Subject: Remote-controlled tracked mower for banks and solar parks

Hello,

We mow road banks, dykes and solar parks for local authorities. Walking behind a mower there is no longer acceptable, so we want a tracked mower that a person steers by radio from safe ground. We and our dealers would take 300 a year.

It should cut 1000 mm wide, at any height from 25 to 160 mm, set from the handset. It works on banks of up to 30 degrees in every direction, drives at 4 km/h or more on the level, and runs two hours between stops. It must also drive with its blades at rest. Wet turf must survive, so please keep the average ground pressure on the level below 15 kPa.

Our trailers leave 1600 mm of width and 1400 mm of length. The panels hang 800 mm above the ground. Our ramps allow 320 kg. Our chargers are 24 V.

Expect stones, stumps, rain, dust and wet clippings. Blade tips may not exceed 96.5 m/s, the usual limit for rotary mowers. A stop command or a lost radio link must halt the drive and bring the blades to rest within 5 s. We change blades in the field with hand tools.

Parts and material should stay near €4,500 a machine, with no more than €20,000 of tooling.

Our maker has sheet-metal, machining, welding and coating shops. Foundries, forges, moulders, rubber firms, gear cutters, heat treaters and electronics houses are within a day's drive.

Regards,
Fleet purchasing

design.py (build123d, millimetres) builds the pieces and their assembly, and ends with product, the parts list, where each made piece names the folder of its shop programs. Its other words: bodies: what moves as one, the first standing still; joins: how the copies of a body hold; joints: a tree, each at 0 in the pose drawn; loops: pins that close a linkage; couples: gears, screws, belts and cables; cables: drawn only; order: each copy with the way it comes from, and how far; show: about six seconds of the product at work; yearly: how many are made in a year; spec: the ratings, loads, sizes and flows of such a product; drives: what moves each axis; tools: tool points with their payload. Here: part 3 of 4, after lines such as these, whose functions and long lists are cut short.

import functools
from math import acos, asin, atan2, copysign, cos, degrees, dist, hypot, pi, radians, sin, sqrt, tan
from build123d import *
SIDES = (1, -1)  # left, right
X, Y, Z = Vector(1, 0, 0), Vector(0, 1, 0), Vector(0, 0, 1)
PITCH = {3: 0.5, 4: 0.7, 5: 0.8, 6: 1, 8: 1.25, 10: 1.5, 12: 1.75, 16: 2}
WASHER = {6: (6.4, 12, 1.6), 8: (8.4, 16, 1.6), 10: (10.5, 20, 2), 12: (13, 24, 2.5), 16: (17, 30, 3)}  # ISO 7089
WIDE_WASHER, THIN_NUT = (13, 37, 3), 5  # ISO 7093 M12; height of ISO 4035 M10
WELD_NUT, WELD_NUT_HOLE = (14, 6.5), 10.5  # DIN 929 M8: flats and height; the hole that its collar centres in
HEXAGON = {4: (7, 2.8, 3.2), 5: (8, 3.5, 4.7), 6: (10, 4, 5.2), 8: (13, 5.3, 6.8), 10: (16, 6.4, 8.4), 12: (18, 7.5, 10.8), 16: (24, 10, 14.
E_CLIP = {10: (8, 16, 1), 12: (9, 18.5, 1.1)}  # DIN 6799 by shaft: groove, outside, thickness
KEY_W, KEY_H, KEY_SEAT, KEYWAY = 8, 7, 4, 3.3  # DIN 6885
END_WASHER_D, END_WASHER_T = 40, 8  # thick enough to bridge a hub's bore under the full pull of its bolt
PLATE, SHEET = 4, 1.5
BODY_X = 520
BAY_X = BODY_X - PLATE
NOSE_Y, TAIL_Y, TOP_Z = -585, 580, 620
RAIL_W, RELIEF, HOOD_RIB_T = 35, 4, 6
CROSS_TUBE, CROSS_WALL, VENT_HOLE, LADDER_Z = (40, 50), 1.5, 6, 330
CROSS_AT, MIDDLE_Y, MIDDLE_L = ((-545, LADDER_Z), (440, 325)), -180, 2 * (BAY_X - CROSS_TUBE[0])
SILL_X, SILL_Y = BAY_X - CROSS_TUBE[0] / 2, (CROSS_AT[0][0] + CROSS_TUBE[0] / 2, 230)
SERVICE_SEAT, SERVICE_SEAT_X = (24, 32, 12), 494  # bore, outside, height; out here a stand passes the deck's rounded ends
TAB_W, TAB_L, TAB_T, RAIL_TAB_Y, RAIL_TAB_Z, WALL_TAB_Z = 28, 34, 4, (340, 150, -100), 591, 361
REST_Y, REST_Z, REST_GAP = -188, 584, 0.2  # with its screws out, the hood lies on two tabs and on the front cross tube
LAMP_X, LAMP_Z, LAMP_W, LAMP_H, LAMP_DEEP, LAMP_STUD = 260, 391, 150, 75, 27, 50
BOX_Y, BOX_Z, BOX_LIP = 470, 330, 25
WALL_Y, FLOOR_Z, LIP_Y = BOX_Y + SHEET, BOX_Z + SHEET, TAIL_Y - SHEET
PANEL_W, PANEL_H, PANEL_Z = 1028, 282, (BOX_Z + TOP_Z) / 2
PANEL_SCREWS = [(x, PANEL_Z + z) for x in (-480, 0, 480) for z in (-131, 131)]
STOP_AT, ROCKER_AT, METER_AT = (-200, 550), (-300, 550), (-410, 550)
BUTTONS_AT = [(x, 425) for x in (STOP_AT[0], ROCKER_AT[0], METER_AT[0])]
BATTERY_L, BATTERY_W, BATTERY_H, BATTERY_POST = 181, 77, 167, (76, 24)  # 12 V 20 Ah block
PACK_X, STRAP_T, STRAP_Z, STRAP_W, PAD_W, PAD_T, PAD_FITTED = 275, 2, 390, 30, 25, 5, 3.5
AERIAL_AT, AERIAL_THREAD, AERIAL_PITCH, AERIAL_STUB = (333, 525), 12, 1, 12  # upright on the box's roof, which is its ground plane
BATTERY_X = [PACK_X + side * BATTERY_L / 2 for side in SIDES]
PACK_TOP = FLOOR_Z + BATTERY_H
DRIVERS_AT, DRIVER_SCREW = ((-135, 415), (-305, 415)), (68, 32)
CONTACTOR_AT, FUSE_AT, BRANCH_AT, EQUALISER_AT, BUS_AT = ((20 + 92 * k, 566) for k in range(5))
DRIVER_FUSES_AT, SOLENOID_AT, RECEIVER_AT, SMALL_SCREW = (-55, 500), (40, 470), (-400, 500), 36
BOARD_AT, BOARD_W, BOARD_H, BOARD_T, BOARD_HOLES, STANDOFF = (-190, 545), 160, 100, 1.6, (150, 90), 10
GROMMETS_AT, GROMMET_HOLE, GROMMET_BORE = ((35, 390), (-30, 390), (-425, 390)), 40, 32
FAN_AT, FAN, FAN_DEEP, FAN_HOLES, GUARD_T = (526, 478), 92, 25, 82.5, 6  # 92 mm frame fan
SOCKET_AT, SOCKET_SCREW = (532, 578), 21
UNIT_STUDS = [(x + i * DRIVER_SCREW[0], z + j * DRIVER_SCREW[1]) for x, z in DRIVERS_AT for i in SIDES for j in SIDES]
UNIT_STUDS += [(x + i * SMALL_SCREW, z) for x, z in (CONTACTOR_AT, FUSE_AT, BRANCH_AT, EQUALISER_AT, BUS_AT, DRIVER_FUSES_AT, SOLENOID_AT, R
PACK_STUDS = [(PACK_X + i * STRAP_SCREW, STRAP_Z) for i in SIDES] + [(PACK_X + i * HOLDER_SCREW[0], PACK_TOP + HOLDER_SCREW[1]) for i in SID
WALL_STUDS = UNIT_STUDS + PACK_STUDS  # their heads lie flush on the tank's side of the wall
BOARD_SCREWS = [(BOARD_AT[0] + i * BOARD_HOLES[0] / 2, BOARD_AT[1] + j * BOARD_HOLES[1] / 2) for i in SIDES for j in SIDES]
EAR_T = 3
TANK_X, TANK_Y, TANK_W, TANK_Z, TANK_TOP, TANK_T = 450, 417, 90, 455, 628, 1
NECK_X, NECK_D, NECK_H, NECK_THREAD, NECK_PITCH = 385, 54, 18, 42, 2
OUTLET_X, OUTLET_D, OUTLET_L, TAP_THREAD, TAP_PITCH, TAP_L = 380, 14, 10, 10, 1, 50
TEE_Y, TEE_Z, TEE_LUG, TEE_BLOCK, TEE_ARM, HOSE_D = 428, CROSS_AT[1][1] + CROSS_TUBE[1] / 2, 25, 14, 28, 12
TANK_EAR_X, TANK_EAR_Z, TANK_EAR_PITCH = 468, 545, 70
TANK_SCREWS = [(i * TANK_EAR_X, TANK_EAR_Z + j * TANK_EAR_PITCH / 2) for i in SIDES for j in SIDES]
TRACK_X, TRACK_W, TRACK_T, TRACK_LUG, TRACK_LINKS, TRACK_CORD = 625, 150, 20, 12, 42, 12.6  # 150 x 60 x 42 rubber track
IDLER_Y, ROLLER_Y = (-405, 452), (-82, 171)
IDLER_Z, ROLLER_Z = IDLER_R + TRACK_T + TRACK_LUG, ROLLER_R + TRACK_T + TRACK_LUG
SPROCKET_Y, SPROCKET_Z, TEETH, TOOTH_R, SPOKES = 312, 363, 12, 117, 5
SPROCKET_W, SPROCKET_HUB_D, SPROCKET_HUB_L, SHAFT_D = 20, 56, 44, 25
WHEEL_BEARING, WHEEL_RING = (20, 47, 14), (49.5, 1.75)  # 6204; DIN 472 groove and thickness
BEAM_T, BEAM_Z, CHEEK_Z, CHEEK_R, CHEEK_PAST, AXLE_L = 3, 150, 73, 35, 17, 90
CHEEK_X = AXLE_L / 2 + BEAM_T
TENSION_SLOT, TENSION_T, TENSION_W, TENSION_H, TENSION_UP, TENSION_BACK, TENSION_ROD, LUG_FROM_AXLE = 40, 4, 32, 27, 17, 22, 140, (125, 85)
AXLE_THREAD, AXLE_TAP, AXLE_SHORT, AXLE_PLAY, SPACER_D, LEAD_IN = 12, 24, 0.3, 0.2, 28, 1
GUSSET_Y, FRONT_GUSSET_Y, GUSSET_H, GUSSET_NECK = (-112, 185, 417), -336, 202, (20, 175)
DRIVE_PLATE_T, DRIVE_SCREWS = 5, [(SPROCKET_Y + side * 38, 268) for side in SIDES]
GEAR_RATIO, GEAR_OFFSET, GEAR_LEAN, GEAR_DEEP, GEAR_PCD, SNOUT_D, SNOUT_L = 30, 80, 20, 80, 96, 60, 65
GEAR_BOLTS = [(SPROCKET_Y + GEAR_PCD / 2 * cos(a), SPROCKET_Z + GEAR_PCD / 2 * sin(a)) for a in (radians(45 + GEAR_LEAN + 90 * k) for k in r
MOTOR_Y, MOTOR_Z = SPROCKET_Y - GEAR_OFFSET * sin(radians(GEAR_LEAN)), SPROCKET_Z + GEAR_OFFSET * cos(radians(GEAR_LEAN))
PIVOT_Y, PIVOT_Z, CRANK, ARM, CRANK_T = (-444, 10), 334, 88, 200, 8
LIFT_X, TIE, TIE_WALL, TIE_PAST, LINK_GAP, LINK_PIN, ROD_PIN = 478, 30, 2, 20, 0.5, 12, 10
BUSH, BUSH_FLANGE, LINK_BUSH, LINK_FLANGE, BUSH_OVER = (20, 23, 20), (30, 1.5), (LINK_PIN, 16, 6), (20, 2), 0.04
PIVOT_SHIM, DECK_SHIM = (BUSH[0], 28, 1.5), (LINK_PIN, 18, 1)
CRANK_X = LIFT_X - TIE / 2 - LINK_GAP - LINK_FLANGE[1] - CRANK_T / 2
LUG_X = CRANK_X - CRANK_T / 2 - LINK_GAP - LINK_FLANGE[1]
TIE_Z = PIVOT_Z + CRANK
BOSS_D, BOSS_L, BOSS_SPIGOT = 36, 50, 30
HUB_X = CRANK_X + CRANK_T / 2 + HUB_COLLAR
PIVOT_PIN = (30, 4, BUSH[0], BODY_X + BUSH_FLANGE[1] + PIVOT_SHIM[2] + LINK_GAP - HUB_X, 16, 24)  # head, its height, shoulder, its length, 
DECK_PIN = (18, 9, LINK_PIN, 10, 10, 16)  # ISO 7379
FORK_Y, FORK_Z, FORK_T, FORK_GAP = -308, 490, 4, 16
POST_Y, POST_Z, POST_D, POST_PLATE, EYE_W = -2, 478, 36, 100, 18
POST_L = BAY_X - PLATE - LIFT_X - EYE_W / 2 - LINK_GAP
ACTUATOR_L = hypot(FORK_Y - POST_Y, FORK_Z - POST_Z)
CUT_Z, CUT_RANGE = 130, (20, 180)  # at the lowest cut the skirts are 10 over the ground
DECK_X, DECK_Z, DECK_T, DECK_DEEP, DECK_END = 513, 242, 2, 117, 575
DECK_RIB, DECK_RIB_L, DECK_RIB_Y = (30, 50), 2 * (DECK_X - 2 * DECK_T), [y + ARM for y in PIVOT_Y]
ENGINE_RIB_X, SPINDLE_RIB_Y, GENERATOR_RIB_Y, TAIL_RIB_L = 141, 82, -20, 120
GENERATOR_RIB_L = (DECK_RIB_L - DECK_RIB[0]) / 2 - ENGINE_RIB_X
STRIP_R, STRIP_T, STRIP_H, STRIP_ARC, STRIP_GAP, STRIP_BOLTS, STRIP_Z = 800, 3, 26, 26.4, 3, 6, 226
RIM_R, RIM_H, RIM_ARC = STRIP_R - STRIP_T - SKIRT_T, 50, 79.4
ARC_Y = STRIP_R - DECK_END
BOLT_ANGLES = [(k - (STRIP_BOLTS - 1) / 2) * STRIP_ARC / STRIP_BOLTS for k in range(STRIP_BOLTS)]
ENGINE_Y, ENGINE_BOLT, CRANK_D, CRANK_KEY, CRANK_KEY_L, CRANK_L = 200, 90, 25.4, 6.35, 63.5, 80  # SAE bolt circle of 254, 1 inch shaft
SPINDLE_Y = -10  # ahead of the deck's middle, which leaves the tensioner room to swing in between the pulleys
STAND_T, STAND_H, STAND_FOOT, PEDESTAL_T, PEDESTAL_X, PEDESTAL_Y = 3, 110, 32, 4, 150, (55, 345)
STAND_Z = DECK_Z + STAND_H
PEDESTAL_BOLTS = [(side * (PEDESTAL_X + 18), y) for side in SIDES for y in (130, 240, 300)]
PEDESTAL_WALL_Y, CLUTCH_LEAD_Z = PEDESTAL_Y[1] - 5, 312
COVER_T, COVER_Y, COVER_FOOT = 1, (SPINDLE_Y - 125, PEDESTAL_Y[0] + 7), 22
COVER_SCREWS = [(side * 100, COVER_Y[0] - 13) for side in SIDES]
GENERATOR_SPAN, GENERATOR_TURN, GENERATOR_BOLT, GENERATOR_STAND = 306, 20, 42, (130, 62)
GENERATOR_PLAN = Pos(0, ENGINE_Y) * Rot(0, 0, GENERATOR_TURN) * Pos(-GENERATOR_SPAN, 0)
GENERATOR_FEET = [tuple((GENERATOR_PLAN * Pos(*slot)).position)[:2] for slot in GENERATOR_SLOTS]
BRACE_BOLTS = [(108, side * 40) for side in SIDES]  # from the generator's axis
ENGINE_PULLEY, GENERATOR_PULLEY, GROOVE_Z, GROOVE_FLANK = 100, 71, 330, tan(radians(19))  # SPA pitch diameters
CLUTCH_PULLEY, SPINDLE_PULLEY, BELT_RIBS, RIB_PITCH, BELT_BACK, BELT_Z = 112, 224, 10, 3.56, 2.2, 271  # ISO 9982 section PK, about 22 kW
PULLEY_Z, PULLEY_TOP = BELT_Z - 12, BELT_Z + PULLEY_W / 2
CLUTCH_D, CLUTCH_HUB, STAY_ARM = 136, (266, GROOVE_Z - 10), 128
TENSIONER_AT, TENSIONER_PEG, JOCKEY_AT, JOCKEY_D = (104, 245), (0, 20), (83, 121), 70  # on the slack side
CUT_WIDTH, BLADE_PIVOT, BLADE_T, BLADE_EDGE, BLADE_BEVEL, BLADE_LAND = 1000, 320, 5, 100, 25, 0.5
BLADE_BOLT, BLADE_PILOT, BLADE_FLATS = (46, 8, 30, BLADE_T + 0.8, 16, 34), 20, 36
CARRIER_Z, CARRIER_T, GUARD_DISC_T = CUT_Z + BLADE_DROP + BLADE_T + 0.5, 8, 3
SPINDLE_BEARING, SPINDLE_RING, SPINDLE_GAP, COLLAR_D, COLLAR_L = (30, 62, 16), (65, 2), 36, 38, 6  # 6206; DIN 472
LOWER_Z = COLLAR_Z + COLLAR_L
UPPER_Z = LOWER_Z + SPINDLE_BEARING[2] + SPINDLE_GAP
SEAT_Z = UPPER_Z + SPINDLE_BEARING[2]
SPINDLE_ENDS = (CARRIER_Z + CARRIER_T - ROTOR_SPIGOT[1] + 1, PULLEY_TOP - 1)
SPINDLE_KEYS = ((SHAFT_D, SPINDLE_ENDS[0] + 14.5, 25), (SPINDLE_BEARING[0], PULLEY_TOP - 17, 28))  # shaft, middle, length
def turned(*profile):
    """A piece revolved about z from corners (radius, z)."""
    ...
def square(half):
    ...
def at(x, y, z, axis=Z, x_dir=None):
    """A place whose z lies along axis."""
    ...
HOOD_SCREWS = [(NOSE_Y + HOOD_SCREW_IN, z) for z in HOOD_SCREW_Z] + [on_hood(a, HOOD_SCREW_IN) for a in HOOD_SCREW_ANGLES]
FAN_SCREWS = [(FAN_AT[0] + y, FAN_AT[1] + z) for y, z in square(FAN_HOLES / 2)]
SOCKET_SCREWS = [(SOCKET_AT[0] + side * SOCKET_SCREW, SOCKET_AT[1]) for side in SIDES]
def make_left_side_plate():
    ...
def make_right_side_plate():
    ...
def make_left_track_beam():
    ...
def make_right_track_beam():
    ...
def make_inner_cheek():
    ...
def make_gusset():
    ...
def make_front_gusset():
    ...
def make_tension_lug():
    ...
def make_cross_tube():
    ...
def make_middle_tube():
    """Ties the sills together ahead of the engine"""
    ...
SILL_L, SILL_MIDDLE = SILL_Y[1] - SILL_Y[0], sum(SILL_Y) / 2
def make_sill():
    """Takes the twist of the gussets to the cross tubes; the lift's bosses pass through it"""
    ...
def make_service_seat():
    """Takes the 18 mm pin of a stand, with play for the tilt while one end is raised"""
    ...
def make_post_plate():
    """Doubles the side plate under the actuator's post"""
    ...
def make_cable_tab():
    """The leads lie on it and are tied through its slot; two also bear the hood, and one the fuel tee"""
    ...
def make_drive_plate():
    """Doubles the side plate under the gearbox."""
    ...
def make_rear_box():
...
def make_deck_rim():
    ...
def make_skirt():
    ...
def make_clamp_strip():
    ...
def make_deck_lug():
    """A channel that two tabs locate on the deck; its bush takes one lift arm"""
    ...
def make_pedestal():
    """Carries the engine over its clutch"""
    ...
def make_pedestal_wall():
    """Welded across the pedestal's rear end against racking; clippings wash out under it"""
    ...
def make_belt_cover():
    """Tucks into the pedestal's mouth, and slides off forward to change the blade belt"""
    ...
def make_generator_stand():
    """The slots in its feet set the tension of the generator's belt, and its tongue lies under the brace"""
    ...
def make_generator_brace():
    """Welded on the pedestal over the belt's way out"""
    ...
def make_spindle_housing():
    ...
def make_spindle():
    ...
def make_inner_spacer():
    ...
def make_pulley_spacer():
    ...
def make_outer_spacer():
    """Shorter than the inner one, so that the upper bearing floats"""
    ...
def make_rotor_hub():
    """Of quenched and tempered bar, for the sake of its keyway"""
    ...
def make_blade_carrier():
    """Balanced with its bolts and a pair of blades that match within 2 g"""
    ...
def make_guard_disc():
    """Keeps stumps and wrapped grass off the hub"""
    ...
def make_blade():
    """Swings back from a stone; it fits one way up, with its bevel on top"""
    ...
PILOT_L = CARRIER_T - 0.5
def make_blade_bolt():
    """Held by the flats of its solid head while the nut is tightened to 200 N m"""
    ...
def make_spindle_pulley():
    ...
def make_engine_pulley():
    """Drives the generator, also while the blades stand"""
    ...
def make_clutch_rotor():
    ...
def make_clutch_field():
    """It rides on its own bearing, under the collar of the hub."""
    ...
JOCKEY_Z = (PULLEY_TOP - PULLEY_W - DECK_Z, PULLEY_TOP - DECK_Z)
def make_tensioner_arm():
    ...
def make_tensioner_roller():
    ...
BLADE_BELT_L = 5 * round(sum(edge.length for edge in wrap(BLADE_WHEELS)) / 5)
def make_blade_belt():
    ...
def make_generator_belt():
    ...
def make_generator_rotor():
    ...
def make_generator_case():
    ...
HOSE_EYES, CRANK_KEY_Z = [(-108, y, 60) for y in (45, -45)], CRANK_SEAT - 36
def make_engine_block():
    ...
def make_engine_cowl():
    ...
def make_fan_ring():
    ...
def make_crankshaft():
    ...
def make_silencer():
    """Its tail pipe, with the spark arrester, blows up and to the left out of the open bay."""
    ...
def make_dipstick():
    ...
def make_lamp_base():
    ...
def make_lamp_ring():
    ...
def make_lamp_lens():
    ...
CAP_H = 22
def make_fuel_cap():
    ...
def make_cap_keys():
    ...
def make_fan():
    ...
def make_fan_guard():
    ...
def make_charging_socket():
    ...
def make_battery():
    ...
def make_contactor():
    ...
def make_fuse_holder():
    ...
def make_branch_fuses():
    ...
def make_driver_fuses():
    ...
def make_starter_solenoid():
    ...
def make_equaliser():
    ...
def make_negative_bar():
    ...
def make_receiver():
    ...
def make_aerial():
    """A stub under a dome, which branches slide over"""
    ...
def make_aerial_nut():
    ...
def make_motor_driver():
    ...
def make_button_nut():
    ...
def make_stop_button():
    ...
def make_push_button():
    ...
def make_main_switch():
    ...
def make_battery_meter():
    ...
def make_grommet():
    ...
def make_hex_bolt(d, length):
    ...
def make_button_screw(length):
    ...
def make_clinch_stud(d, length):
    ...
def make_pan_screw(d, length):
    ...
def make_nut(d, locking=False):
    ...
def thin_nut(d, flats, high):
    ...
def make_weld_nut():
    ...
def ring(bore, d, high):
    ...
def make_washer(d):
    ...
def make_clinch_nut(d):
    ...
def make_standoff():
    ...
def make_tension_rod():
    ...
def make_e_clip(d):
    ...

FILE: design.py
def make_circlip(groove, t):
    with BuildPart() as part:
        add(ring(groove - 9, groove, t))
        with Locations((groove / 2, 0)):
            Box(20, 10, 4 * t, mode=Mode.SUBTRACT)
    return part.part


def make_inner_ring(bore, d, width):
    return ring(bore, bore + 0.32 * (d - bore), width)


def make_outer_ring(bore, d, width):
    inside, land = (bore + 0.34 * (d - bore)) / 2, (d - 0.3 * (d - bore)) / 2
    return turned((inside, 0.3), (land, 0.3), (land, 0), (d / 2, 0), (d / 2, width), (land, width), (land, width - 0.3), (inside, width - 0.3))


def make_key(length, width=KEY_W, high=KEY_H):
    with BuildPart() as part:
        with BuildSketch():
            SlotOverall(length, width, rotation=90)
        extrude(amount=high)
    return part.part


# ---------------------------------------------------------------- places


def outward(side, x, y, z):
    return at(side * x, y, z, side * X)


def on_wall(place, out=0):
    return at(place[0], WALL_Y + out, place[1], Y)


def on_tail(place):
    return at(place[0], TAIL_Y, place[1], Y)


def keyed(shaft, d, middle, deep=KEY_SEAT):
    return shaft * at(d / 2 - deep, 0, middle, X)


def clipped(pin, d, grip):
    return pin * Pos(0, 0, -grip - E_CLIP[d][2] - 0.05)


def up(z):
    return Pos(0, 0, z)


FLIP = Rot(180, 0, 0)
MOTOR_WAY = Vector(0, MOTOR_Y - SPROCKET_Y, MOTOR_Z - SPROCKET_Z).normalized()
GEARBOXES = [at(side * BAY_X, SPROCKET_Y, SPROCKET_Z, side * X, MOTOR_WAY.cross(side * X)) for side in SIDES]
MOTORS = [place * Pos(0, GEAR_OFFSET, -GEAR_DEEP) for place in GEARBOXES]
OUTPUTS = [at(side * BAY_X, SPROCKET_Y, SPROCKET_Z, side * X, (0, TOOTH_WAY.X, TOOTH_WAY.Y)) for side in SIDES]
IDLERS = [outward(side, TRACK_X, y, IDLER_Z) for side in SIDES for y in IDLER_Y]
ROLLERS = [outward(side, TRACK_X, y, ROLLER_Z) for side in SIDES for y in ROLLER_Y]
WHEELS = IDLERS + ROLLERS
WHEEL_BEARINGS = [place * up(z) for place in WHEELS for z in (-WHEEL_BEARING[2], 0)]
TENSIONERS = [at(side * (TRACK_X + face * CHEEK_X), y, IDLER_Z, side * face * X, way * Y) for side in SIDES for y, way in zip(IDLER_Y, SIDES) for face in SIDES]
LUGS = [place * Pos(LUG_FROM_AXLE[k // 2 % 2], 0) for k, place in enumerate(TENSIONERS)]
TENSION_SEATS = [place * at(i * TENSION_T / 2, 0, TENSION_UP, i * X) for place in LUGS for i in (-1, 1)]
IDLER_SEATS, ROLLER_SEATS = [place * up(TENSION_T) for place in TENSIONERS], [place * turn * up(CHEEK_X) for place in ROLLERS for turn in (Pos(), FLIP)]
AXLE_BOLTS = [place * up(washer[2]) for seats, washer in ((IDLER_SEATS, WASHER[AXLE_THREAD]), (ROLLER_SEATS, WIDE_WASHER)) for place in seats]

PIVOTS = [(side, y) for y in PIVOT_Y for side in SIDES]
BUSHES = [place for side, y in PIVOTS for place in (outward(side, BODY_X, y, PIVOT_Z), outward(side, BODY_X - BOSS_L, y, PIVOT_Z) * FLIP)]
TIE_PINS = [outward(side, LIFT_X + TIE / 2, y, TIE_Z) for side, y in PIVOTS]
DECK_PINS = [outward(side, CRANK_X - CRANK_T / 2, y + ARM, PIVOT_Z) * FLIP for side, y in PIVOTS]
LINK_BUSHES = [outward(side, CRANK_X + CRANK_T / 2, y, TIE_Z) for side, y in PIVOTS] + [outward(side, LUG_X, y + ARM, PIVOT_Z) for side, y in PIVOTS]
FORK_PINS = [outward(side, LIFT_X + FORK_GAP / 2 + FORK_T, FORK_Y, FORK_Z) for side in SIDES]
POSTS = [outward(side, BAY_X - PLATE - POST_L, POST_Y, POST_Z) for side in SIDES]
ROD_WAY = Vector(0, FORK_Y - POST_Y, FORK_Z - POST_Z).normalized()
ACTUATORS = [at(side * LIFT_X, POST_Y, POST_Z, ROD_WAY) for side in SIDES]
LINK_CLIPS = [clipped(pin, LINK_PIN, TIE_GRIP) for pin in TIE_PINS]
ROD_CLIPS = [clipped(pin, ROD_PIN, grip) for pins, grip in ((FORK_PINS, FORK_GRIP), (POSTS, POST_GRIP)) for pin in pins]
RIMS = [Rot(0, 0, turn) * Pos(0, ARC_Y, STRIP_Z) for turn in (0, 180)]
SKIRTS = [rim * Rot(0, 0, turn) for rim in RIMS for turn in STRIP_TURNS]
SKIRT_BOLTS = [skirt * on_rim(STRIP_R, angle) for skirt in SKIRTS for angle in BOLT_ANGLES]
SPINDLE, ENGINE, GENERATOR = Pos(0, SPINDLE_Y), Pos(0, ENGINE_Y, STAND_Z), GENERATOR_PLAN * up(STAND_Z)
CLUTCH, STAY, BELT_TENSIONER = Pos(0, ENGINE_Y), ENGINE * Pos(0, -STAY_ARM), Pos(*TENSIONER_AT, DECK_Z)
RIB_Z = DECK_Z - DECK_T - DECK_RIB[1] / 2
BLADES = [SPINDLE * Rot(0, 0, turn) * Pos(BLADE_PIVOT, 0) for turn in (0, 180)]
STAND_BOLTS = [Pos(x, y, DECK_Z + t) for places, t in ((PEDESTAL_BOLTS, PEDESTAL_T), (GENERATOR_FEET, STAND_T)) for x, y in places]
BRACE_SEATS = [GENERATOR * Pos(*place, PEDESTAL_T) for place in BRACE_BOLTS]
SHAFT_ENDS = [*(place * up(OUTPUT_END + 1) for place in OUTPUTS), SPINDLE * up(SPINDLE_ENDS[0] - 1) * FLIP, SPINDLE * up(PULLEY_TOP), CLUTCH * up(CLUTCH_HUB[0]) * FLIP]
LAMPS = [at(side * LAMP_X, NOSE_Y, LAMP_Z, -Y) for side in SIDES]
HOOD_SEATS = [outward(side, BODY_X, *place) for side in SIDES for place in HOOD_SCREWS]
DRIVE_SEATS = [outward(side, BODY_X + DRIVE_PLATE_T, *place) for side in SIDES for place in DRIVE_SCREWS]
CAP = Pos(NECK_X, TANK_Y, TANK_TOP + NECK_H) * Rot(0, 0, -20)
SIDE_TABS = [*((y, RAIL_TAB_Z) for y in RAIL_TAB_Y), (REST_Y, REST_Z - REST_GAP - TAB_T)]
CABLE_TABS = [*(at(side * BAY_X, y, z, Z, -side * X) for side in SIDES for y, z in SIDE_TABS), *(at(x, BOX_Y, WALL_TAB_Z, Z, -Y) for x, _ in GROMMETS_AT),
              at(0, CROSS_AT[1][0] - CROSS_TUBE[0] / 2, TEE_Z - TAB_T, Z, -Y)]
TEE, AERIAL = Pos(0, TEE_Y, TEE_Z), Pos(*AERIAL_AT, TOP_Z)
OUTLETS = [Pos(side * OUTLET_X, TANK_Y, TANK_Z) for side in SIDES]
BUTTONS = [on_tail(place) for place in (STOP_AT, *BUTTONS_AT)]


def copies(piece, places):
    return [place * piece for place in places]


if __name__ == "__main__":
    m5_nut, m6_washer, m6_screw, m10_bolt = make_nut(5, True), make_washer(6), make_hex_bolt(6, 12), make_hex_bolt(10, 25)
    assembly = Compound(children=[
        Pos(BODY_X, 0) * make_left_side_plate(),  # Left side plate-1
        Pos(-BODY_X, 0) * make_right_side_plate(),  # Right side plate-1
        *copies(make_cross_tube(), [Pos(0, *place) for place in CROSS_AT]),  # Cross tube
        Pos() * make_rear_box(),  # Rear box-1
        *copies(make_sill(), [at(side * SILL_X, SILL_MIDDLE, LADDER_Z, Z, Y) for side in SIDES]),  # Sill
        Pos(0, MIDDLE_Y, LADDER_Z) * make_middle_tube(),  # Middle tube-1
        *copies(make_service_seat(), [Pos(side * SERVICE_SEAT_X, y, z - CROSS_TUBE[1] / 2 - SERVICE_SEAT[2]) for y, z in CROSS_AT for side in SIDES]),  # Service seat
        *copies(make_post_plate(), [outward(side, BAY_X - PLATE / 2, POST_Y, POST_Z) for side in SIDES]),  # Post plate
        *copies(make_cable_tab(), CABLE_TABS),  # Cable tab
        Pos(TRACK_X, 0) * make_left_track_beam(),  # Left track beam-1
        Pos(-TRACK_X, 0) * make_right_track_beam(),  # Right track beam-1
        *copies(make_inner_cheek(), [at(side * (TRACK_X - CHEEK_X + BEAM_T / 2), 0, 0, X) for side in SIDES]),  # Inner cheek
        *copies(make_gusset(), [at(side * BODY_X, y, BEAM_Z, -side * Y) for side in SIDES for y in GUSSET_Y]),  # Gusset
        *copies(make_front_gusset(), [at(side * BODY_X, FRONT_GUSSET_Y, BEAM_Z, -side * Y) for side in SIDES]),  # Front gusset
        *copies(make_tension_lug(), [place * at(0, 0, 0, X) for place in LUGS]),  # Tension lug
        *copies(make_pivot_boss(), BUSHES[::2]),  # Pivot boss
        *copies(make_pivot_bush(), BUSHES),  # Pivot bush
        # hood and lamps
        Pos() * make_hood(),  # Hood-1
        *copies(make_hood_rib(), [at(side * (BAY_X - HOOD_RIB_T / 2), 0, 0, X) for side in SIDES]),  # Hood rib
        Pos() * make_hood_mesh(),  # Hood mesh-1
        *copies(m6_washer, HOOD_SEATS),  # Hood washer
        *copies(m6_screw, [place * up(WASHER[6][2]) for place in HOOD_SEATS]),  # Hood screw
        *copies(make_lamp_base(), LAMPS),  # Lamp base
        *copies(make_lamp_ring(), LAMPS),  # Lamp light guide
        *copies(make_lamp_lens(), LAMPS),  # Lamp lens
        *copies(m5_nut, [place * Pos(i * LAMP_STUD, 0, -SHEET) * FLIP for place in LAMPS for i in SIDES]),  # Lamp nut
        # track drives
        *copies(make_drive_plate(), [at(side * (BODY_X + DRIVE_PLATE_T / 2), 0, 0, X) for side in SIDES]),  # Drive plate
        *copies(m6_washer, DRIVE_SEATS),  # Drive plate washer
        *copies(make_clinch_stud(6, 20), [place * up(-DRIVE_PLATE_T - PLATE) for place in DRIVE_SEATS]),  # Drive plate stud
        *copies(make_nut(6, True), [place * up(WASHER[6][2]) for place in DRIVE_SEATS]),  # Drive plate nut
        *copies(make_gearbox_case(), GEARBOXES),  # Gearbox case
        *copies(make_gearbox_output(), OUTPUTS),  # Gearbox output
        *copies(make_motor_stator(), MOTORS),  # Motor stator
        *copies(make_motor_rotor(), MOTORS),  # Motor rotor
        *copies(make_motor_brake(), MOTORS),  # Motor brake
        *copies(m10_bolt, [outward(side, BODY_X + DRIVE_PLATE_T, *place) for side in SIDES for place in GEAR_BOLTS]),  # Gearbox bolt
        *copies(make_key(OUTPUT_KEY), [keyed(place, SHAFT_D, SPROCKET_SEAT + SPROCKET_HUB_L / 2) for place in OUTPUTS]),  # Sprocket key
        *copies(make_sprocket(), [place * up(TRACK_X - BAY_X) for place in OUTPUTS]),  # Sprocket
        *copies(make_end_washer(), SHAFT_ENDS),  # End washer
        *copies(m10_bolt, [place * up(END_WASHER_T) for place in SHAFT_ENDS[:4]]),  # End bolt
        *copies(make_track(), [at(side * TRACK_X, 0, 0, X) for side in SIDES]),  # Track
        # wheels and tensioners
        *copies(make_idler(), IDLERS),  # Idler
        *copies(make_roller(), ROLLERS),  # Roller
        *copies(make_inner_ring(*WHEEL_BEARING), WHEEL_BEARINGS),  # Wheel bearing inner ring
        *copies(make_outer_ring(*WHEEL_BEARING), WHEEL_BEARINGS),  # Wheel bearing outer ring
        *copies(make_circlip(*WHEEL_RING), [place * up(WHEEL_BEARING[2] + 0.05) for place in WHEELS]),  # Wheel circlip
        *copies(make_axle(), WHEELS),  # Axle
        *copies(make_axle_spacer(), [place * up(WHEEL_BEARING[2]) for place in WHEELS]),  # Axle spacer
        *copies(make_washer(AXLE_THREAD), IDLER_SEATS),  # Axle washer
        *copies(ring(*WIDE_WASHER), ROLLER_SEATS),  # Roller washer
        *copies(make_hex_bolt(AXLE_THREAD, 25), AXLE_BOLTS),  # Axle bolt
        *copies(make_tension_bracket(), TENSIONERS),  # Tension bracket
        *copies(make_tension_rod(), [place * at(TENSION_BACK - 2, 0, TENSION_UP, -X) for place in TENSIONERS]),  # Tension rod
        *copies(make_washer(10), TENSION_SEATS),  # Tension washer
        *copies(make_nut(10), [place * up(WASHER[10][2]) for place in TENSION_SEATS]),  # Tension nut
        # lift
        at(0, PIVOT_Y[0], PIVOT_Z, X) * make_cross_shaft(),  # Cross shaft-1
        *copies(make_crank_hub(), [outward(side, HUB_X, y, PIVOT_Z) for side, y in PIVOTS]),  # Crank hub
        *copies(make_bell_crank(), [at(side * CRANK_X, y, PIVOT_Z, X) for side, y in PIVOTS]),  # Bell crank
        *copies(make_pivot_pin(), [outward(side, HUB_X, y, PIVOT_Z) for side, y in PIVOTS]),  # Pivot pin
        *copies(ring(*PIVOT_SHIM), [outward(side, x, y, PIVOT_Z) for x in (HUB_X, BODY_X + BUSH_FLANGE[1]) for side, y in PIVOTS]),  # Pivot shim
        *copies(make_link_bush(), LINK_BUSHES),  # Link bush
        *copies(make_tie_bar(), [at(side * LIFT_X, sum(PIVOT_Y) / 2, TIE_Z, Z, Y) for side in SIDES]),  # Tie bar
        *copies(make_fork_cheek(), [at(side * LIFT_X + i * (FORK_GAP + FORK_T) / 2, FORK_Y, FORK_Z, X) for side in SIDES for i in SIDES]),  # Fork cheek
        *copies(make_tie_pin(), TIE_PINS),  # Tie pin
        *copies(make_deck_pin(), DECK_PINS),  # Deck pin
        *copies(ring(*DECK_SHIM), [place * up(DECK_PIN[3] - DECK_SHIM[2]) for place in DECK_PINS]),  # Deck shim
        *copies(thin_nut(DECK_PIN[4], HEXAGON[10][0], THIN_NUT), [place * FLIP * up(CRANK_T) for place in DECK_PINS]),  # Deck pin nut
        *copies(make_fork_pin(), FORK_PINS),  # Fork pin
        *copies(make_e_clip(LINK_PIN), LINK_CLIPS),  # Link clip
        *copies(make_e_clip(ROD_PIN), ROD_CLIPS),  # Actuator clip
        *copies(make_actuator_post(), POSTS),  # Actuator post
        *copies(make_washer(10), [place * up(POST_L + 2 * PLATE) for place in POSTS]),  # Post washer
        *copies(make_hex_bolt(10, 20), [place * up(POST_L + 2 * PLATE + WASHER[10][2]) for place in POSTS]),  # Post bolt
        *copies(make_actuator_case(), ACTUATORS),  # Actuator case
        *copies(make_actuator_rod(), [place * up(ACTUATOR_L) for place in ACTUATORS]),  # Actuator rod
        # deck
        up(DECK_Z) * make_deck(),  # Deck-1
        *copies(make_deck_rib(), [Pos(0, y, RIB_Z) for y in DECK_RIB_Y]),  # Deck rib
        *copies(make_engine_rib(), [at(side * ENGINE_RIB_X, sum(DECK_RIB_Y) / 2, RIB_Z, Z, Y) for side in SIDES]),  # Engine rib
        *copies(make_tail_rib(), [at(side * ENGINE_RIB_X, DECK_RIB_Y[1] + (DECK_RIB[0] + TAIL_RIB_L) / 2, RIB_Z, Z, Y) for side in SIDES]),  # Tail rib
        *copies(make_spindle_rib(), [Pos(0, SPINDLE_Y + side * SPINDLE_RIB_Y, RIB_Z) for side in SIDES]),  # Spindle rib
        Pos((GENERATOR_RIB_L - DECK_RIB_L) / 2, GENERATOR_RIB_Y, RIB_Z) * make_generator_rib(),  # Generator rib-1
        *copies(make_deck_rim(), RIMS),  # Deck rim
        *copies(make_deck_lug(), [at(side * LUG_X, y + ARM, DECK_Z, Z, side * X) for side, y in PIVOTS]),  # Deck lug
        *copies(make_skirt(), SKIRTS),  # Skirt
        *copies(make_clamp_strip(), SKIRTS),  # Clamp strip
        *copies(make_button_screw(20), SKIRT_BOLTS),  # Skirt bolt
        *copies(make_nut(6, True), [place * up(RIM_R - DECK_T - STRIP_R) * FLIP for place in SKIRT_BOLTS]),  # Skirt nut
        # rotor
        SPINDLE * make_spindle_housing(),  # Spindle housing-1
        *copies(make_hex_bolt(8, 12), [SPINDLE * Pos(*place, DECK_Z) for place in HOUSING_BOLTS]),  # Housing bolt
        *copies(make_inner_ring(*SPINDLE_BEARING), [SPINDLE * up(z) for z in (LOWER_Z, UPPER_Z)]),  # Spindle bearing inner ring
        *copies(make_outer_ring(*SPINDLE_BEARING), [SPINDLE * up(z) for z in (LOWER_Z, UPPER_Z)]),  # Spindle bearing outer ring
        SPINDLE * up(UPPER_Z - SPINDLE_GAP) * make_inner_spacer(),  # Inner spacer-1
        SPINDLE * up(UPPER_Z - SPINDLE_GAP) * make_outer_spacer(),  # Outer spacer-1
        SPINDLE * up(SEAT_Z + 0.05) * make_circlip(*SPINDLE_RING),  # Spindle circlip-1
        SPINDLE * make_spindle(),  # Spindle-1
        keyed(SPINDLE, *SPINDLE_KEYS[0][:2]) * make_key(SPINDLE_KEYS[0][2]),  # Hub key-1
        keyed(SPINDLE, *SPINDLE_KEYS[1][:2]) * make_key(SPINDLE_KEYS[1][2]),  # Pulley key-1
        SPINDLE * up(SEAT_Z) * make_pulley_spacer(),  # Pulley spacer-1
        SPINDLE * make_spindle_pulley(),  # Spindle pulley-1
        SPINDLE * up(CARRIER_Z + CARRIER_T) * make_rotor_hub(),  # Rotor hub-1
        SPINDLE * up(CARRIER_Z) * make_blade_carrier(),  # Blade carrier-1
        SPINDLE * up(CARRIER_Z - GUARD_DISC_T) * make_guard_disc(),  # Guard disc-1
        *copies(m10_bolt, [SPINDLE * Pos(*place, CARRIER_Z - GUARD_DISC_T) * FLIP for place in ROTOR_BOLTS]),  # Carrier bolt
        *copies(make_blade(), [place * up(CUT_Z) for place in BLADES]),  # Blade
        *copies(make_blade_bolt(), [place * up(CARRIER_Z) * FLIP for place in BLADES]),  # Blade bolt
        *copies(make_washer(16), [place * up(CARRIER_Z + CARRIER_T) for place in BLADES]),  # Blade washer
        *copies(make_nut(16, True), [place * up(CARRIER_Z + CARRIER_T + WASHER[16][2]) for place in BLADES]),  # Blade nut
        # engine and generator
        up(DECK_Z) * make_pedestal(),  # Pedestal-1
        at(0, PEDESTAL_WALL_Y + SHEET, DECK_Z, -Y) * make_pedestal_wall(),  # Pedestal wall-1
        GENERATOR_PLAN * up(DECK_Z) * make_generator_stand(),  # Generator stand-1
        *copies(make_washer(8), STAND_BOLTS),  # Stand washer
        *copies(make_hex_bolt(8, 20), [place * up(WASHER[8][2]) for place in STAND_BOLTS]),  # Stand bolt
        *copies(make_weld_nut(), [Pos(*place, DECK_Z - DECK_T) * FLIP for place in PEDESTAL_BOLTS + GENERATOR_FEET]),  # Stand nut
        GENERATOR * make_generator_brace(),  # Generator brace-1
        *copies(make_washer(8), BRACE_SEATS),  # Brace washer
        *copies(make_hex_bolt(8, 16), [place * up(WASHER[8][2]) for place in BRACE_SEATS]),  # Brace bolt
        *copies(make_weld_nut(), [place * up(-PEDESTAL_T - STAND_T) * FLIP for place in BRACE_SEATS]),  # Brace nut
        ENGINE * make_engine_block(),  # Engine block-1
        ENGINE * make_engine_cowl(),  # Engine cowl-1
        ENGINE * make_fan_ring(),  # Engine fan ring-1
        ENGINE * make_silencer(),  # Engine silencer-1
        ENGINE * make_dipstick(),  # Engine dipstick-1
        ENGINE * make_crankshaft(),  # Crankshaft-1
        *copies(make_hex_bolt(10, 20), [ENGINE * Pos(*place, -PEDESTAL_T) * FLIP for place in square(ENGINE_BOLT)]),  # Engine bolt
        keyed(ENGINE, CRANK_D, CRANK_KEY_Z, CRANK_KEY / 2) * make_key(CRANK_KEY_L, CRANK_KEY, CRANK_KEY),  # Crankshaft key-1
        CLUTCH * make_engine_pulley(),  # Engine pulley-1
        CLUTCH * make_clutch_rotor(),  # Clutch rotor-1
        CLUTCH * make_clutch_field(),  # Clutch field-1
        STAY * make_hex_bolt(8, 40),  # Clutch stay-1
        STAY * up(-PEDESTAL_T) * FLIP * make_nut(8, True),  # Stay nut-1
        SHAFT_ENDS[4] * up(END_WASHER_T) * make_hex_bolt(11.11, 31.75),  # Crankshaft bolt-1
        BELT_TENSIONER * make_tensioner_arm(),  # Tensioner arm-1
        Pos(*JOCKEY_AT, DECK_Z + JOCKEY_Z[0]) * make_tensioner_roller(),  # Tensioner roller-1
        BELT_TENSIONER * up(-DECK_T) * FLIP * make_hex_bolt(10, 20),  # Tensioner bolt-1
        up(BELT_Z) * make_blade_belt(),  # Blade belt-1
        up(DECK_Z) * make_belt_cover(),  # Belt cover-1
        *copies(make_clinch_nut(6), [Pos(*place, DECK_Z - DECK_T) * FLIP for place in COVER_SCREWS]),  # Cover nut
        *copies(m6_screw, [Pos(*place, DECK_Z + COVER_T) for place in COVER_SCREWS]),  # Cover screw
        GENERATOR * make_generator_case(),  # Generator case-1
        GENERATOR * make_generator_rotor(),  # Generator rotor-1
        *copies(make_hex_bolt(8, 16), [GENERATOR * Pos(*place, -STAND_T) * FLIP for place in square(GENERATOR_BOLT)]),  # Generator bolt
        GENERATOR_PLAN * up(GROOVE_Z) * make_generator_belt(),  # Generator belt-1
        # fuel tank
        Pos(0, TANK_Y, TANK_Z) * make_tank_shell(),  # Tank shell-1
        at(0, TANK_Y + TANK_W / 2, TANK_Z, -Y) * make_tank_back(),  # Tank back-1
        *copies(make_tank_end(), [at(side * (TANK_X - TANK_T / 2), TANK_Y, TANK_Z, X) for side in SIDES]),  # Tank end
        Pos(0, TANK_Y, TANK_TOP - TANK_T) * make_tank_top(),  # Tank top-1
        *copies(make_tank_ear(), [at(side * TANK_X, BOX_Y, TANK_EAR_Z, side * Z, side * X) for side in SIDES]),  # Tank ear
        Pos(NECK_X, TANK_Y, TANK_TOP) * make_filler_neck(),  # Filler neck-1
        *copies(make_fuel_outlet(), OUTLETS),  # Fuel outlet
        *copies(make_fuel_tap(), [place * up(-OUTLET_L) for place in OUTLETS]),  # Fuel tap
        TEE * make_fuel_tee(),  # Fuel tee-1
        TEE * Pos(0, -TEE_LUG, EAR_T) * make_pan_screw(5, 16),  # Tee screw-1
        TEE * Pos(0, -TEE_LUG, -TAB_T) * FLIP * m5_nut,  # Tee nut-1
        CAP * make_fuel_cap(),  # Fuel cap-1
        CAP * up(CAP_H) * make_cap_keys(),  # Cap keys-1
        *copies(make_clinch_nut(6), [on_wall(place) for place in TANK_SCREWS]),  # Tank nut
        *copies(m6_screw, [on_wall(place, -SHEET - STRAP_T) * FLIP for place in TANK_SCREWS]),  # Tank screw
        # rear box
        *copies(make_clinch_stud(5, 12), [on_wall(place, -SHEET) for place in WALL_STUDS]),  # Wall stud
        *copies(m5_nut, [on_wall(place, EAR_T) for place in UNIT_STUDS] + [on_wall(place, STRAP_T) for place in PACK_STUDS]),  # Wall nut
        *copies(make_battery(), [Pos(x, WALL_Y + BATTERY_W / 2, FLOOR_Z) for x in BATTERY_X]),  # Battery
        Pos(PACK_X, WALL_Y, STRAP_Z) * make_battery_strap(),  # Battery strap-1
        Pos(PACK_X, WALL_Y, STRAP_Z) * make_battery_pad(),  # Battery pad-1
        Pos(PACK_X, WALL_Y, PACK_TOP) * make_battery_holder(),  # Battery holder-1
        *copies(make_motor_driver(), [on_wall(place) for place in DRIVERS_AT]),  # Motor driver
        on_wall(CONTACTOR_AT) * make_contactor(),  # Contactor-1
        on_wall(FUSE_AT) * make_fuse_holder(),  # Main fuse-1
        on_wall(BRANCH_AT) * make_branch_fuses(),  # Branch fuses-1
        on_wall(DRIVER_FUSES_AT) * make_driver_fuses(),  # Driver fuses-1
        on_wall(SOLENOID_AT) * make_starter_solenoid(),  # Starter solenoid-1
        on_wall(EQUALISER_AT) * make_equaliser(),  # Battery equaliser-1
        on_wall(BUS_AT) * make_negative_bar(),  # Negative bar-1
        on_wall(RECEIVER_AT) * make_receiver(),  # Radio receiver-1
        AERIAL * make_aerial(),  # Aerial-1

        AERIAL * up(-SHEET) * FLIP * make_aerial_nut(),  # Aerial nut-1
        *copies(make_standoff(), [on_wall(place, -SHEET) for place in BOARD_SCREWS]),  # Standoff
        on_wall(BOARD_AT, STANDOFF - SHEET) * make_control_board(),  # Control board-1
        *copies(make_pan_screw(3, 6), [on_wall(place, STANDOFF - SHEET + BOARD_T) for place in BOARD_SCREWS]),  # Board screw
        *copies(make_grommet(), [*(on_wall(place, -SHEET) for place in GROMMETS_AT), at(0, PEDESTAL_WALL_Y, CLUTCH_LEAD_Z, Y)]),  # Grommet
        outward(1, BAY_X - FAN_DEEP, *FAN_AT) * make_fan(),  # Fan-1
        outward(1, BODY_X, *FAN_AT) * make_fan_guard(),  # Fan guard-1
        *copies(make_pan_screw(4, 40), [outward(1, BODY_X + GUARD_T, *place) for place in FAN_SCREWS]),  # Fan screw
        *copies(make_nut(4, True), [outward(1, BAY_X - FAN_DEEP, *place) * FLIP for place in FAN_SCREWS]),  # Fan nut
        outward(1, BODY_X, *SOCKET_AT) * make_charging_socket(),  # Charging socket-1
        *copies(make_pan_screw(4, 8), [outward(1, BODY_X + EAR_T, *place) for place in SOCKET_SCREWS]),  # Socket screw
        at(0, LIP_Y, PANEL_Z, Y) * make_rear_panel(),  # Rear panel-1
        *copies(make_clinch_nut(5), [on_tail(place) * up(-2 * SHEET) * FLIP for place in PANEL_SCREWS]),  # Panel nut
        *copies(make_pan_screw(5, 10), [on_tail(place) for place in PANEL_SCREWS]),  # Panel screw
        BUTTONS[0] * make_stop_button(),  # Stop button-1
        *copies(make_push_button(), BUTTONS[1::2]),  # Green button
        BUTTONS[2] * make_push_button(),  # Red button-1
        *copies(make_button_nut(), [place * up(-SHEET) * FLIP for place in BUTTONS]),  # Button nut
        on_tail(ROCKER_AT) * Rot(0, 0, 90) * make_main_switch(),  # Main switch-1
        on_tail(METER_AT) * make_battery_meter(),  # Battery meter-1
    ])


# ---------------------------------------------------------------- product


def named(name, *numbers):
    return [f"{name}-{n}" for n in numbers]


def every(name, count):
    return named(name, *range(1, count + 1))


def made(finish, material, *names, **more):
    return {name: {"folder": name.lower().replace(" ", "_"), "material": material, "finish": finish, **more} for name in names}


def bought(what, finish=None, grams=None, **more):
    return {"bought": what, **({"finish": finish} if finish else {}), **({"grams": grams} if grams else {}), **more}


def thread(d, start, end, male=False, pitch=None):
    return {"male": male, "d": d, "pitch": pitch or PITCH[d], "from": list(start), "to": list(end)}


def put(names, way=None, travel=0, **more):
    return {"put": [names] if isinstance(names, str) else names, **({"from": list(way), "travel": travel} if way else {}), **more}


def along(names, *moves):
    return put(names, path=[list(move) for move in moves])


def way_of(place):
    return place.z_axis.direction


def hinge(name, on, point, axis, moves=None, **more):
    return {"name": name, "type": "hinge", "on": on, "moves": moves or name, "at": list(point), "axis": list(axis), **more}


RED, BLACK, ZINC, DARK, PLASTIC = "#d8201f paint", "#1c1c1e paint", "zinc steel", "blackened steel", "#19191b plastic"
S235, DC01 = "mild steel S235", "steel DC01"
GEAR_MOTOR = "brushless gear motor 24 V 1.3 kW 3300 rpm with Hall sensors, 30:1 gearbox and 12 N m spring brake"
ENGINE_UNIT = "four-stroke petrol motor 608 cc 22 hp 3600 rpm, vertical shaft 25.4 x 80, sealable governor, automatic choke, 12 V starter, fuel pump, and silencer with spark arrester"
GENERATOR_UNIT = "generator 28 V 2.5 kW with regulator and SPA 71 pulley"
CLUTCH_UNIT = "electromagnetic blade clutch 24 V 48 W 100 N m with 12 N m spring brake, bore 25.4, pulley 10PK 112"
TENSIONER_UNIT = "automatic belt tensioner with spring arm and plain roller 70 x 40, for 250 N in the belt"
ACTUATOR_UNIT = "linear actuator 24 V 60 W 1500 N, 2000 N at stall, stroke 70, self-locking lead screw, limit switches"
LAMP_UNIT, CAP_UNIT = "LED lamp 24 V 6 W 150 x 75, IP67, with a plug in its lead", "locking fuel cap M42x2 with keys, vented through a roll-over valve"
BUTTON_THREAD = [thread(22, (0, 0, 0), (0, 0, -14), True, 1)]

PIECES = {
    **made(RED, S235, "Left side plate", "Right side plate", "Cross tube", "Left track beam", "Right track beam", "Inner cheek", "Gusset", "Front gusset",
           "Tension lug", "Sill", "Middle tube", "Service seat", "Post plate", "Cable tab", "Pivot boss", "Hood rib", "Drive plate", "Clamp strip", "Pedestal", "Generator stand"),
    **made(RED, DC01, "Rear box", "Rear panel", "Hood", "Hood mesh", "Pedestal wall", "Belt cover"),
    **made(BLACK, S235, "Cross shaft", "Crank hub", "Tie bar", "Fork cheek", "Deck", "Deck rib", "Engine rib", "Tail rib", "Spindle rib", "Generator rib",
           "Deck rim", "Deck lug", "Guard disc"),
    **made(BLACK, S235, "Fuel outlet", threads=[thread(TAP_THREAD, (0, 0, -OUTLET_L), (0, 0, 2), pitch=TAP_PITCH)]),
    **made(BLACK, S235, "Filler neck", threads=[thread(NECK_THREAD, (0, 0, NECK_H), (0, 0, -3), pitch=NECK_PITCH)]),
    **made(BLACK, "structural steel S355", "Bell crank", "Blade carrier"),
    **made(BLACK, DC01, "Tank shell", "Tank back", "Tank end", "Tank top", "Tank ear"),
    **made(BLACK, "ductile iron", "Sprocket"),
    **made("#4b5056 paint", "cast iron", "Idler", "Roller", "Spindle housing"),
    **made(BLACK, "alloy steel 42CrMo4", "Blade"),
    **made(DARK, S235, "Tension bracket"),
    **made(ZINC, S235, "End washer", "Axle spacer", "Inner spacer", "Outer spacer", "Pulley spacer"),
    **made(ZINC, "alloy steel 42CrMo4", "Rotor hub"),
    **made(ZINC, DC01, "Battery strap", "Battery holder"),
    **made(ZINC, "steel C45", "Axle", "Spindle", "Actuator post", "Tie pin", "Fork pin"),
    **made(ZINC, "steel C45", "Pivot pin", threads=[thread(PIVOT_PIN[4], (0, 0, -4), (0, 0, -PIVOT_PIN[5]), True)]),
    **made(ZINC, "alloy steel 42CrMo4", "Blade bolt", threads=[thread(BLADE_BOLT[4], (0, 0, -PILOT_L - 4), (0, 0, -BLADE_BOLT[5]), True)]),
    **made("#26272b rubber", "rubber EPDM", "Skirt"),
    **made("green", "FR4", "Control board"),
    **made(RED, S235, "Generator brace"),
    "Track": bought(f"rubber track {TRACK_W} x 60 x {TRACK_LINKS} with steel cores and cords", "#303136 rubber", 12000, material="rubber"),
    "Gearbox case": bought(GEAR_MOTOR, BLACK, 3000, material="aluminium A380", threads=[thread(10, (*p, 0), (*p, -22)) for p in GEAR_HOLES]),
    "Gearbox output": bought(GEAR_MOTOR, "steel", 1700, material="alloy steel 42CrMo4", threads=[thread(10, (0, 0, OUTPUT_END), (0, 0, OUTPUT_END - 26))]),
    "Motor stator": bought(GEAR_MOTOR, "aluminium", 2800),
    "Motor rotor": bought(GEAR_MOTOR, "steel", 1500),
    "Motor brake": bought(GEAR_MOTOR, BLACK, 1200),
    "Actuator case": bought(ACTUATOR_UNIT, "#55565c paint", 1350),
    "Actuator rod": bought(ACTUATOR_UNIT, "stainless steel", 350),
    "Engine block": bought(ENGINE_UNIT, "aluminium", 21500, material="aluminium A380", threads=[thread(10, (*p, 0), (*p, 22)) for p in square(ENGINE_BOLT)]),
    "Engine cowl": bought(ENGINE_UNIT, PLASTIC, 2000),
    "Engine fan ring": bought(ENGINE_UNIT, "#d8201f plastic", 100),
    "Engine silencer": bought(ENGINE_UNIT, BLACK, 2300, material="steel DC01"),
    "Engine dipstick": bought(ENGINE_UNIT, "#e8b818 plastic", 100),
    "Crankshaft": bought(ENGINE_UNIT, DARK, 10000, material="steel C45", threads=[thread(11.11, (0, 0, -CRANK_L), (0, 0, 30 - CRANK_L), pitch=1.27)]),
    "Crankshaft bolt": bought("hexagon bolt 7/16-20 x 1 1/4", ZINC, 36, threads=[thread(11.11, (0, 0, 0), (0, 0, -31.75), True, 1.27)]),
    "Generator case": bought(GENERATOR_UNIT, "aluminium", 3300, material="aluminium A380", threads=[thread(8, (*p, 0), (*p, 18)) for p in square(GENERATOR_BOLT)]),
    "Generator rotor": bought(GENERATOR_UNIT, "steel", 2300),
    "Engine pulley": bought("V pulley SPA 100 x 1, bore 25.4 with keyway", "aluminium", 350, material="aluminium 6061-T6"),
    "Clutch rotor": bought(CLUTCH_UNIT, ZINC, 3000, material="steel C45"),
    "Clutch field": bought(CLUTCH_UNIT, BLACK, 1300),
    "Tensioner arm": bought(TENSIONER_UNIT, "aluminium", 560, material="aluminium A380", threads=[thread(10, (0, 0, 0), (0, 0, 24))]),
    "Tensioner roller": bought(TENSIONER_UNIT, DARK, 340),
    "Spindle pulley": bought("poly-V pulley 10PK 224, bore 30 with keyway", "aluminium", 1100, material="aluminium 6061-T6"),
    "Blade belt": bought(f"poly-V belt 10PK{BLADE_BELT_L}", "black rubber", 190, material="rubber"),
    "Generator belt": bought("wedge belt XPA 882", "black rubber", 95, material="rubber"),
    "Sprocket key": bought(f"parallel key DIN 6885 A 8x7x{OUTPUT_KEY}", "steel", 15, material="steel C45"),
    "Hub key": bought(f"parallel key DIN 6885 A 8x7x{SPINDLE_KEYS[0][2]}", "steel", 10, material="steel C45"),
    "Pulley key": bought(f"parallel key DIN 6885 A 8x7x{SPINDLE_KEYS[1][2]}", "steel", 12, material="steel C45"),
    "Crankshaft key": bought("parallel key 1/4 x 1/4 x 2 1/2", "steel", 20, material="steel C45"),
    "Wheel bearing inner ring": bought("ball bearing 6204-2RS C3", "steel", 36),
    "Wheel bearing outer ring": bought("ball bearing 6204-2RS C3", "steel", 70),
    "Spindle bearing inner ring": bought("ball bearing 6206-2RS C3", "steel", 70),
    "Spindle bearing outer ring": bought("ball bearing 6206-2RS C3", "steel", 130),
    "Wheel circlip": bought("circlip DIN 472 47x1.75", DARK, 7, material="spring steel", flexible=True),
    "Spindle circlip": bought("circlip DIN 472 62x2", DARK, 11, material="spring steel", flexible=True),
    "Link clip": bought("DIN6799 9"),
    "Actuator clip": bought("DIN6799 8"),
    "Pivot bush": bought("flanged plain bush 20 x 23 x 21.5, greased", "bronze", 22, material="phosphor bronze"),
    "Link bush": bought("flanged plain bush 12 x 16 x 8, oil-filled", "bronze", 7, material="sintered bronze"),
    "Pivot shim": bought("shim ring DIN 988 20x28x1.5", "steel", 3.5, material="steel C45"),
    "Deck shim": bought("shim ring DIN 988 12x18x1", "steel", 1, material="steel C45"),
    "Deck pin": bought("shoulder screw ISO 7379 12x10 M10", DARK, 33, material="alloy steel 42CrMo4", threads=[thread(DECK_PIN[4], (0, 0, -3), (0, 0, -DECK_PIN[5]), True)]),
    **{name: bought("weld nut DIN 929 M8", finish, 6, material=S235, threads=[thread(8, (0, 0, 0), (0, 0, WELD_NUT[1]))]) for name, finish in (("Stand nut", BLACK), ("Brace nut", RED))},
    "Roller washer": bought("washer ISO 7093 M12", ZINC, 22, material=S235),
    "Tension rod": bought(f"ROD M10x{TENSION_ROD}", DARK),
    "Tension nut": bought("ISO4032 M10", DARK),
    "Axle bolt": bought("ISO4017 M12x25", DARK),
    "Axle washer": bought("ISO7089 M12", ZINC),
    "Post bolt": bought("ISO4017 M10x20", DARK),
    "Post washer": bought("ISO7089 M10", DARK),
    "Gearbox bolt": bought("ISO4017 M10x25", DARK),
    "Skirt bolt": bought("ISO7380 M6x20", "brass"),
    **{name: bought(what, ZINC) for what, names in {
        "ISO4017 M10x25": ("End bolt", "Carrier bolt"), "ISO4017 M10x20": ("Engine bolt", "Tensioner bolt"), "ISO4017 M8x40": ("Clutch stay",), "ISO4017 M8x20": ("Stand bolt",),
        "ISO4017 M8x16": ("Generator bolt", "Brace bolt"), "ISO4017 M8x12": ("Housing bolt",), "ISO4017 M6x12": ("Hood screw", "Tank screw", "Cover screw"),
        "STUD M6x20": ("Drive plate stud",), "STUD M5x12": ("Wall stud",), "ISO7045 M5x16": ("Tee screw",), "ISO7045 M5x10": ("Panel screw",), "ISO7045 M4x40": ("Fan screw",),
        "ISO7045 M4x8": ("Socket screw",), "ISO7045 M3x6": ("Board screw",), "ISO7089 M6": ("Hood washer", "Drive plate washer"), "ISO7089 M8": ("Stand washer", "Brace washer"),
        "ISO7089 M10": ("Tension washer",), "ISO7089 M16": ("Blade washer",), "ISO4035 M10": ("Deck pin nut",), "ISO10511 M4": ("Fan nut",),
        "ISO7040 M5": ("Lamp nut", "Wall nut", "Tee nut"), "ISO7040 M6": ("Skirt nut", "Drive plate nut"), "ISO7040 M8": ("Stay nut",), "ISO7040 M16": ("Blade nut",),
        "CLINCH M5": ("Panel nut",), "CLINCH M6": ("Tank nut", "Cover nut"), f"STANDOFF M3x{STANDOFF}": ("Standoff",)}.items() for name in names},
    "Lamp base": bought(LAMP_UNIT, "#e4e4e8 plastic", 110, threads=[thread(5, (i * LAMP_STUD, 0, 0), (i * LAMP_STUD, 0, -12), True) for i in SIDES]),
    "Lamp light guide": bought(LAMP_UNIT, "#e8607e plastic", 25),
    "Lamp lens": bought(LAMP_UNIT, "clear", 45, material="PC"),
    "Fuel cap": bought(CAP_UNIT, "#1f8fe0 paint", 160, material="aluminium 6061-T6", threads=[thread(NECK_THREAD, (0, 0, 0), (0, 0, -14), True, NECK_PITCH)]),
    "Cap keys": bought(CAP_UNIT, "#2a2a30 plastic", 25),
    "Fuel tap": bought("petrol tap M10x1 with seal, strainer and 8 mm barb", "aluminium", 45, material="zinc", threads=[thread(TAP_THREAD, (0, 0, 0), (0, 0, OUTLET_L), True, TAP_PITCH)]),
    "Fuel tee": bought("tee for 8 mm petrol hose with fixing lug", "brass", 45, material="brass CW617N"),
    "Battery pad": bought("self-adhesive EPDM foam tape 25 x 5", "black rubber", 6, material="foam"),
    "Battery": bought("sealed lead-acid (AGM) starter battery 12 V 20 Ah", PLASTIC, 5900),
    "Motor driver": bought("brushless motor driver 24 V 70 A, 100 A peak, with brake output, potted", "aluminium", 520),
    "Contactor": bought("contactor 24 V coil 4 W, 200 A", PLASTIC, 320),
    "Main fuse": bought("bolt-down fuse 32 V 150 A in its holder", PLASTIC, 90),
    "Branch fuses": bought("three-way fuse holder 32 V with link and cover, fuses 15 A, 100 A and 125 A", PLASTIC, 150),
    "Driver fuses": bought("two-way fuse holder 32 V with link and cover, fuses 2 x 80 A", PLASTIC, 100),
    "Starter solenoid": bought("starter solenoid, coil 24 V 24 W, 200 A", PLASTIC, 260),
    "Battery equaliser": bought("battery equaliser 2 x 12 V 5 A with fused leads, potted", PLASTIC, 120),
    "Negative bar": bought("terminal bar 250 A, three studs", PLASTIC, 90),
    "Radio receiver": bought("radio receiver 2.4 GHz 5 V 0.3 W with failsafe and aerial lead", PLASTIC, 25),
    "Aerial": bought("dome aerial 2.4 GHz with seal and M12x1 stub, IP67", PLASTIC, 45, threads=[thread(AERIAL_THREAD, (0, 0, 0), (0, 0, -AERIAL_STUB), True, AERIAL_PITCH)]),
    "Aerial nut": bought("thin nut M12x1", "brass", 4, threads=[thread(AERIAL_THREAD, (0, 0, 0), (0, 0, 4), pitch=AERIAL_PITCH)]),
    "Grommet": bought("grommet 40 x 32", "black rubber", 6, material="rubber"),
    "Fan": bought("fan 92 x 25, 24 V 3 W", PLASTIC, 100),
    "Fan guard": bought("fan guard 92 with filter", PLASTIC, 30),
    "Charging socket": bought("charging socket 24 V 10 A with dust cap", PLASTIC, 30),
    "Stop button": bought("emergency stop button 22 mm, twist release, normally closed, 24 V 6 A", "red plastic", 50, threads=BUTTON_THREAD),
    "Green button": bought("push button 22 mm green, 24 V 3 A", "#178a5a plastic", 30, threads=BUTTON_THREAD),
    "Red button": bought("push button 22 mm red, 24 V 3 A", "red plastic", 30, threads=BUTTON_THREAD),
    "Button nut": bought("ring nut M22x1", PLASTIC, 3, threads=[thread(22, (0, 0, 0), (0, 0, 6), pitch=1)]),
    "Main switch": bought("SWITCH rocker", PLASTIC),
    "Battery meter": bought("panel voltmeter 24 V 0.2 W, snap-in", PLASTIC, 25),
}

HANDS = ("left", "right")
SIDE_PLATES, BEAMS = ("Left side plate-1", "Right side plate-1"), ("Left track beam-1", "Right track beam-1")
WHEEL_COPIES = every("Idler", 4) + every("Roller", 4)
WHEEL_NAMES = [f"{hand} {end} {kind}" for kind in ("idler", "roller") for hand in HANDS for end in ("front", "rear")]
ENGINE_PARTS = ["Engine block-1", "Engine cowl-1", "Engine fan ring-1", "Engine silencer-1", "Engine dipstick-1"]
DECK_RIBS = {"Deck rib": 2, "Engine rib": 2, "Tail rib": 2, "Spindle rib": 2, "Generator rib": 1}
TAB_HOSTS = [*(plate for plate in SIDE_PLATES for _ in SIDE_TABS), *("Rear box-1" for _ in GROMMETS_AT), "Cross tube-2"]


def pair(name, k):
    """The k-th two copies of a piece, counted from 0."""
    return named(name, 2 * k + 1, 2 * k + 2)


def crank_parts(*numbers):
    return [copy for name in ("Crank hub", "Bell crank", "Pivot pin", "Pivot shim", "Link bush", "Deck pin", "Deck shim", "Deck pin nut") for copy in named(name, *numbers)]


BODIES = {
    "frame": [SIDE_PLATES[0]],
    **{f"{hand} sprocket": [f"{name}-{k + 1}" for name in ("Sprocket", "Gearbox output", "Sprocket key", "End washer", "End bolt")] for k, hand in enumerate(HANDS)},
    **{f"{hand} motor": [f"Motor rotor-{k + 1}"] for k, hand in enumerate(HANDS)},
    **{name: [WHEEL_COPIES[k], *pair("Wheel bearing outer ring", k), f"Wheel circlip-{k + 1}"] for k, name in enumerate(WHEEL_NAMES)},
    "front cranks": ["Cross shaft-1", *crank_parts(1, 2)],
    **{f"{hand} rear crank": crank_parts(k + 3) for k, hand in enumerate(HANDS)},
    **{f"{hand} tie bar": [f"Tie bar-{k + 1}", *pair("Fork cheek", k), *named("Tie pin", k + 1, k + 3), *named("Link clip", k + 1, k + 3),
                           f"Fork pin-{k + 1}", f"Actuator clip-{k + 1}"] for k, hand in enumerate(HANDS)},
    **{f"{hand} actuator": [f"Actuator case-{k + 1}"] for k, hand in enumerate(HANDS)},
    **{f"{hand} rod": [f"Actuator rod-{k + 1}"] for k, hand in enumerate(HANDS)},
    "deck": [copy for name, count in {
        "Deck": 1, **DECK_RIBS, "Deck rim": 2, "Deck lug": 4, "Skirt": 6, "Clamp strip": 6, "Skirt bolt": len(SKIRT_BOLTS), "Skirt nut": len(SKIRT_BOLTS),
        "Spindle housing": 1, "Housing bolt": 4, "Spindle bearing outer ring": 2, "Outer spacer": 1, "Spindle circlip": 1, "Pedestal": 1, "Pedestal wall": 1, "Generator stand": 1,
        "Stand washer": len(STAND_BOLTS), "Stand bolt": len(STAND_BOLTS), "Stand nut": len(STAND_BOLTS), "Engine bolt": 4, "Generator case": 1, "Generator bolt": 4,
        "Clutch field": 1, "Clutch stay": 1, "Stay nut": 1, "Tensioner arm": 1, "Tensioner bolt": 1, "Belt cover": 1, "Cover nut": 2, "Cover screw": 2,
        "Generator brace": 1, "Brace washer": 2, "Brace bolt": 2, "Brace nut": 2, "Blade belt": 1, "Generator belt": 1}.items() for copy in every(name, count)] + ENGINE_PARTS + named("Link bush", 5, 6, 7, 8) + ["Grommet-4"],
    "crankshaft": ["Crankshaft-1", "Crankshaft key-1", "Engine pulley-1", "Clutch rotor-1", "End washer-5", "Crankshaft bolt-1"],
    "tensioner": ["Tensioner roller-1"],
    "generator": ["Generator rotor-1"],
    "rotor": ["Spindle-1", *every("Spindle bearing inner ring", 2), "Inner spacer-1", "Pulley spacer-1", "Hub key-1", "Pulley key-1", "Spindle pulley-1", "Rotor hub-1", "Blade carrier-1",
              "Guard disc-1", *every("Carrier bolt", 4), *every("Blade bolt", 2), *every("Blade washer", 2), *every("Blade nut", 2), *pair("End washer", 1), *pair("End bolt", 1)],
    "first blade": ["Blade-1"],
    "second blade": ["Blade-2"],
}
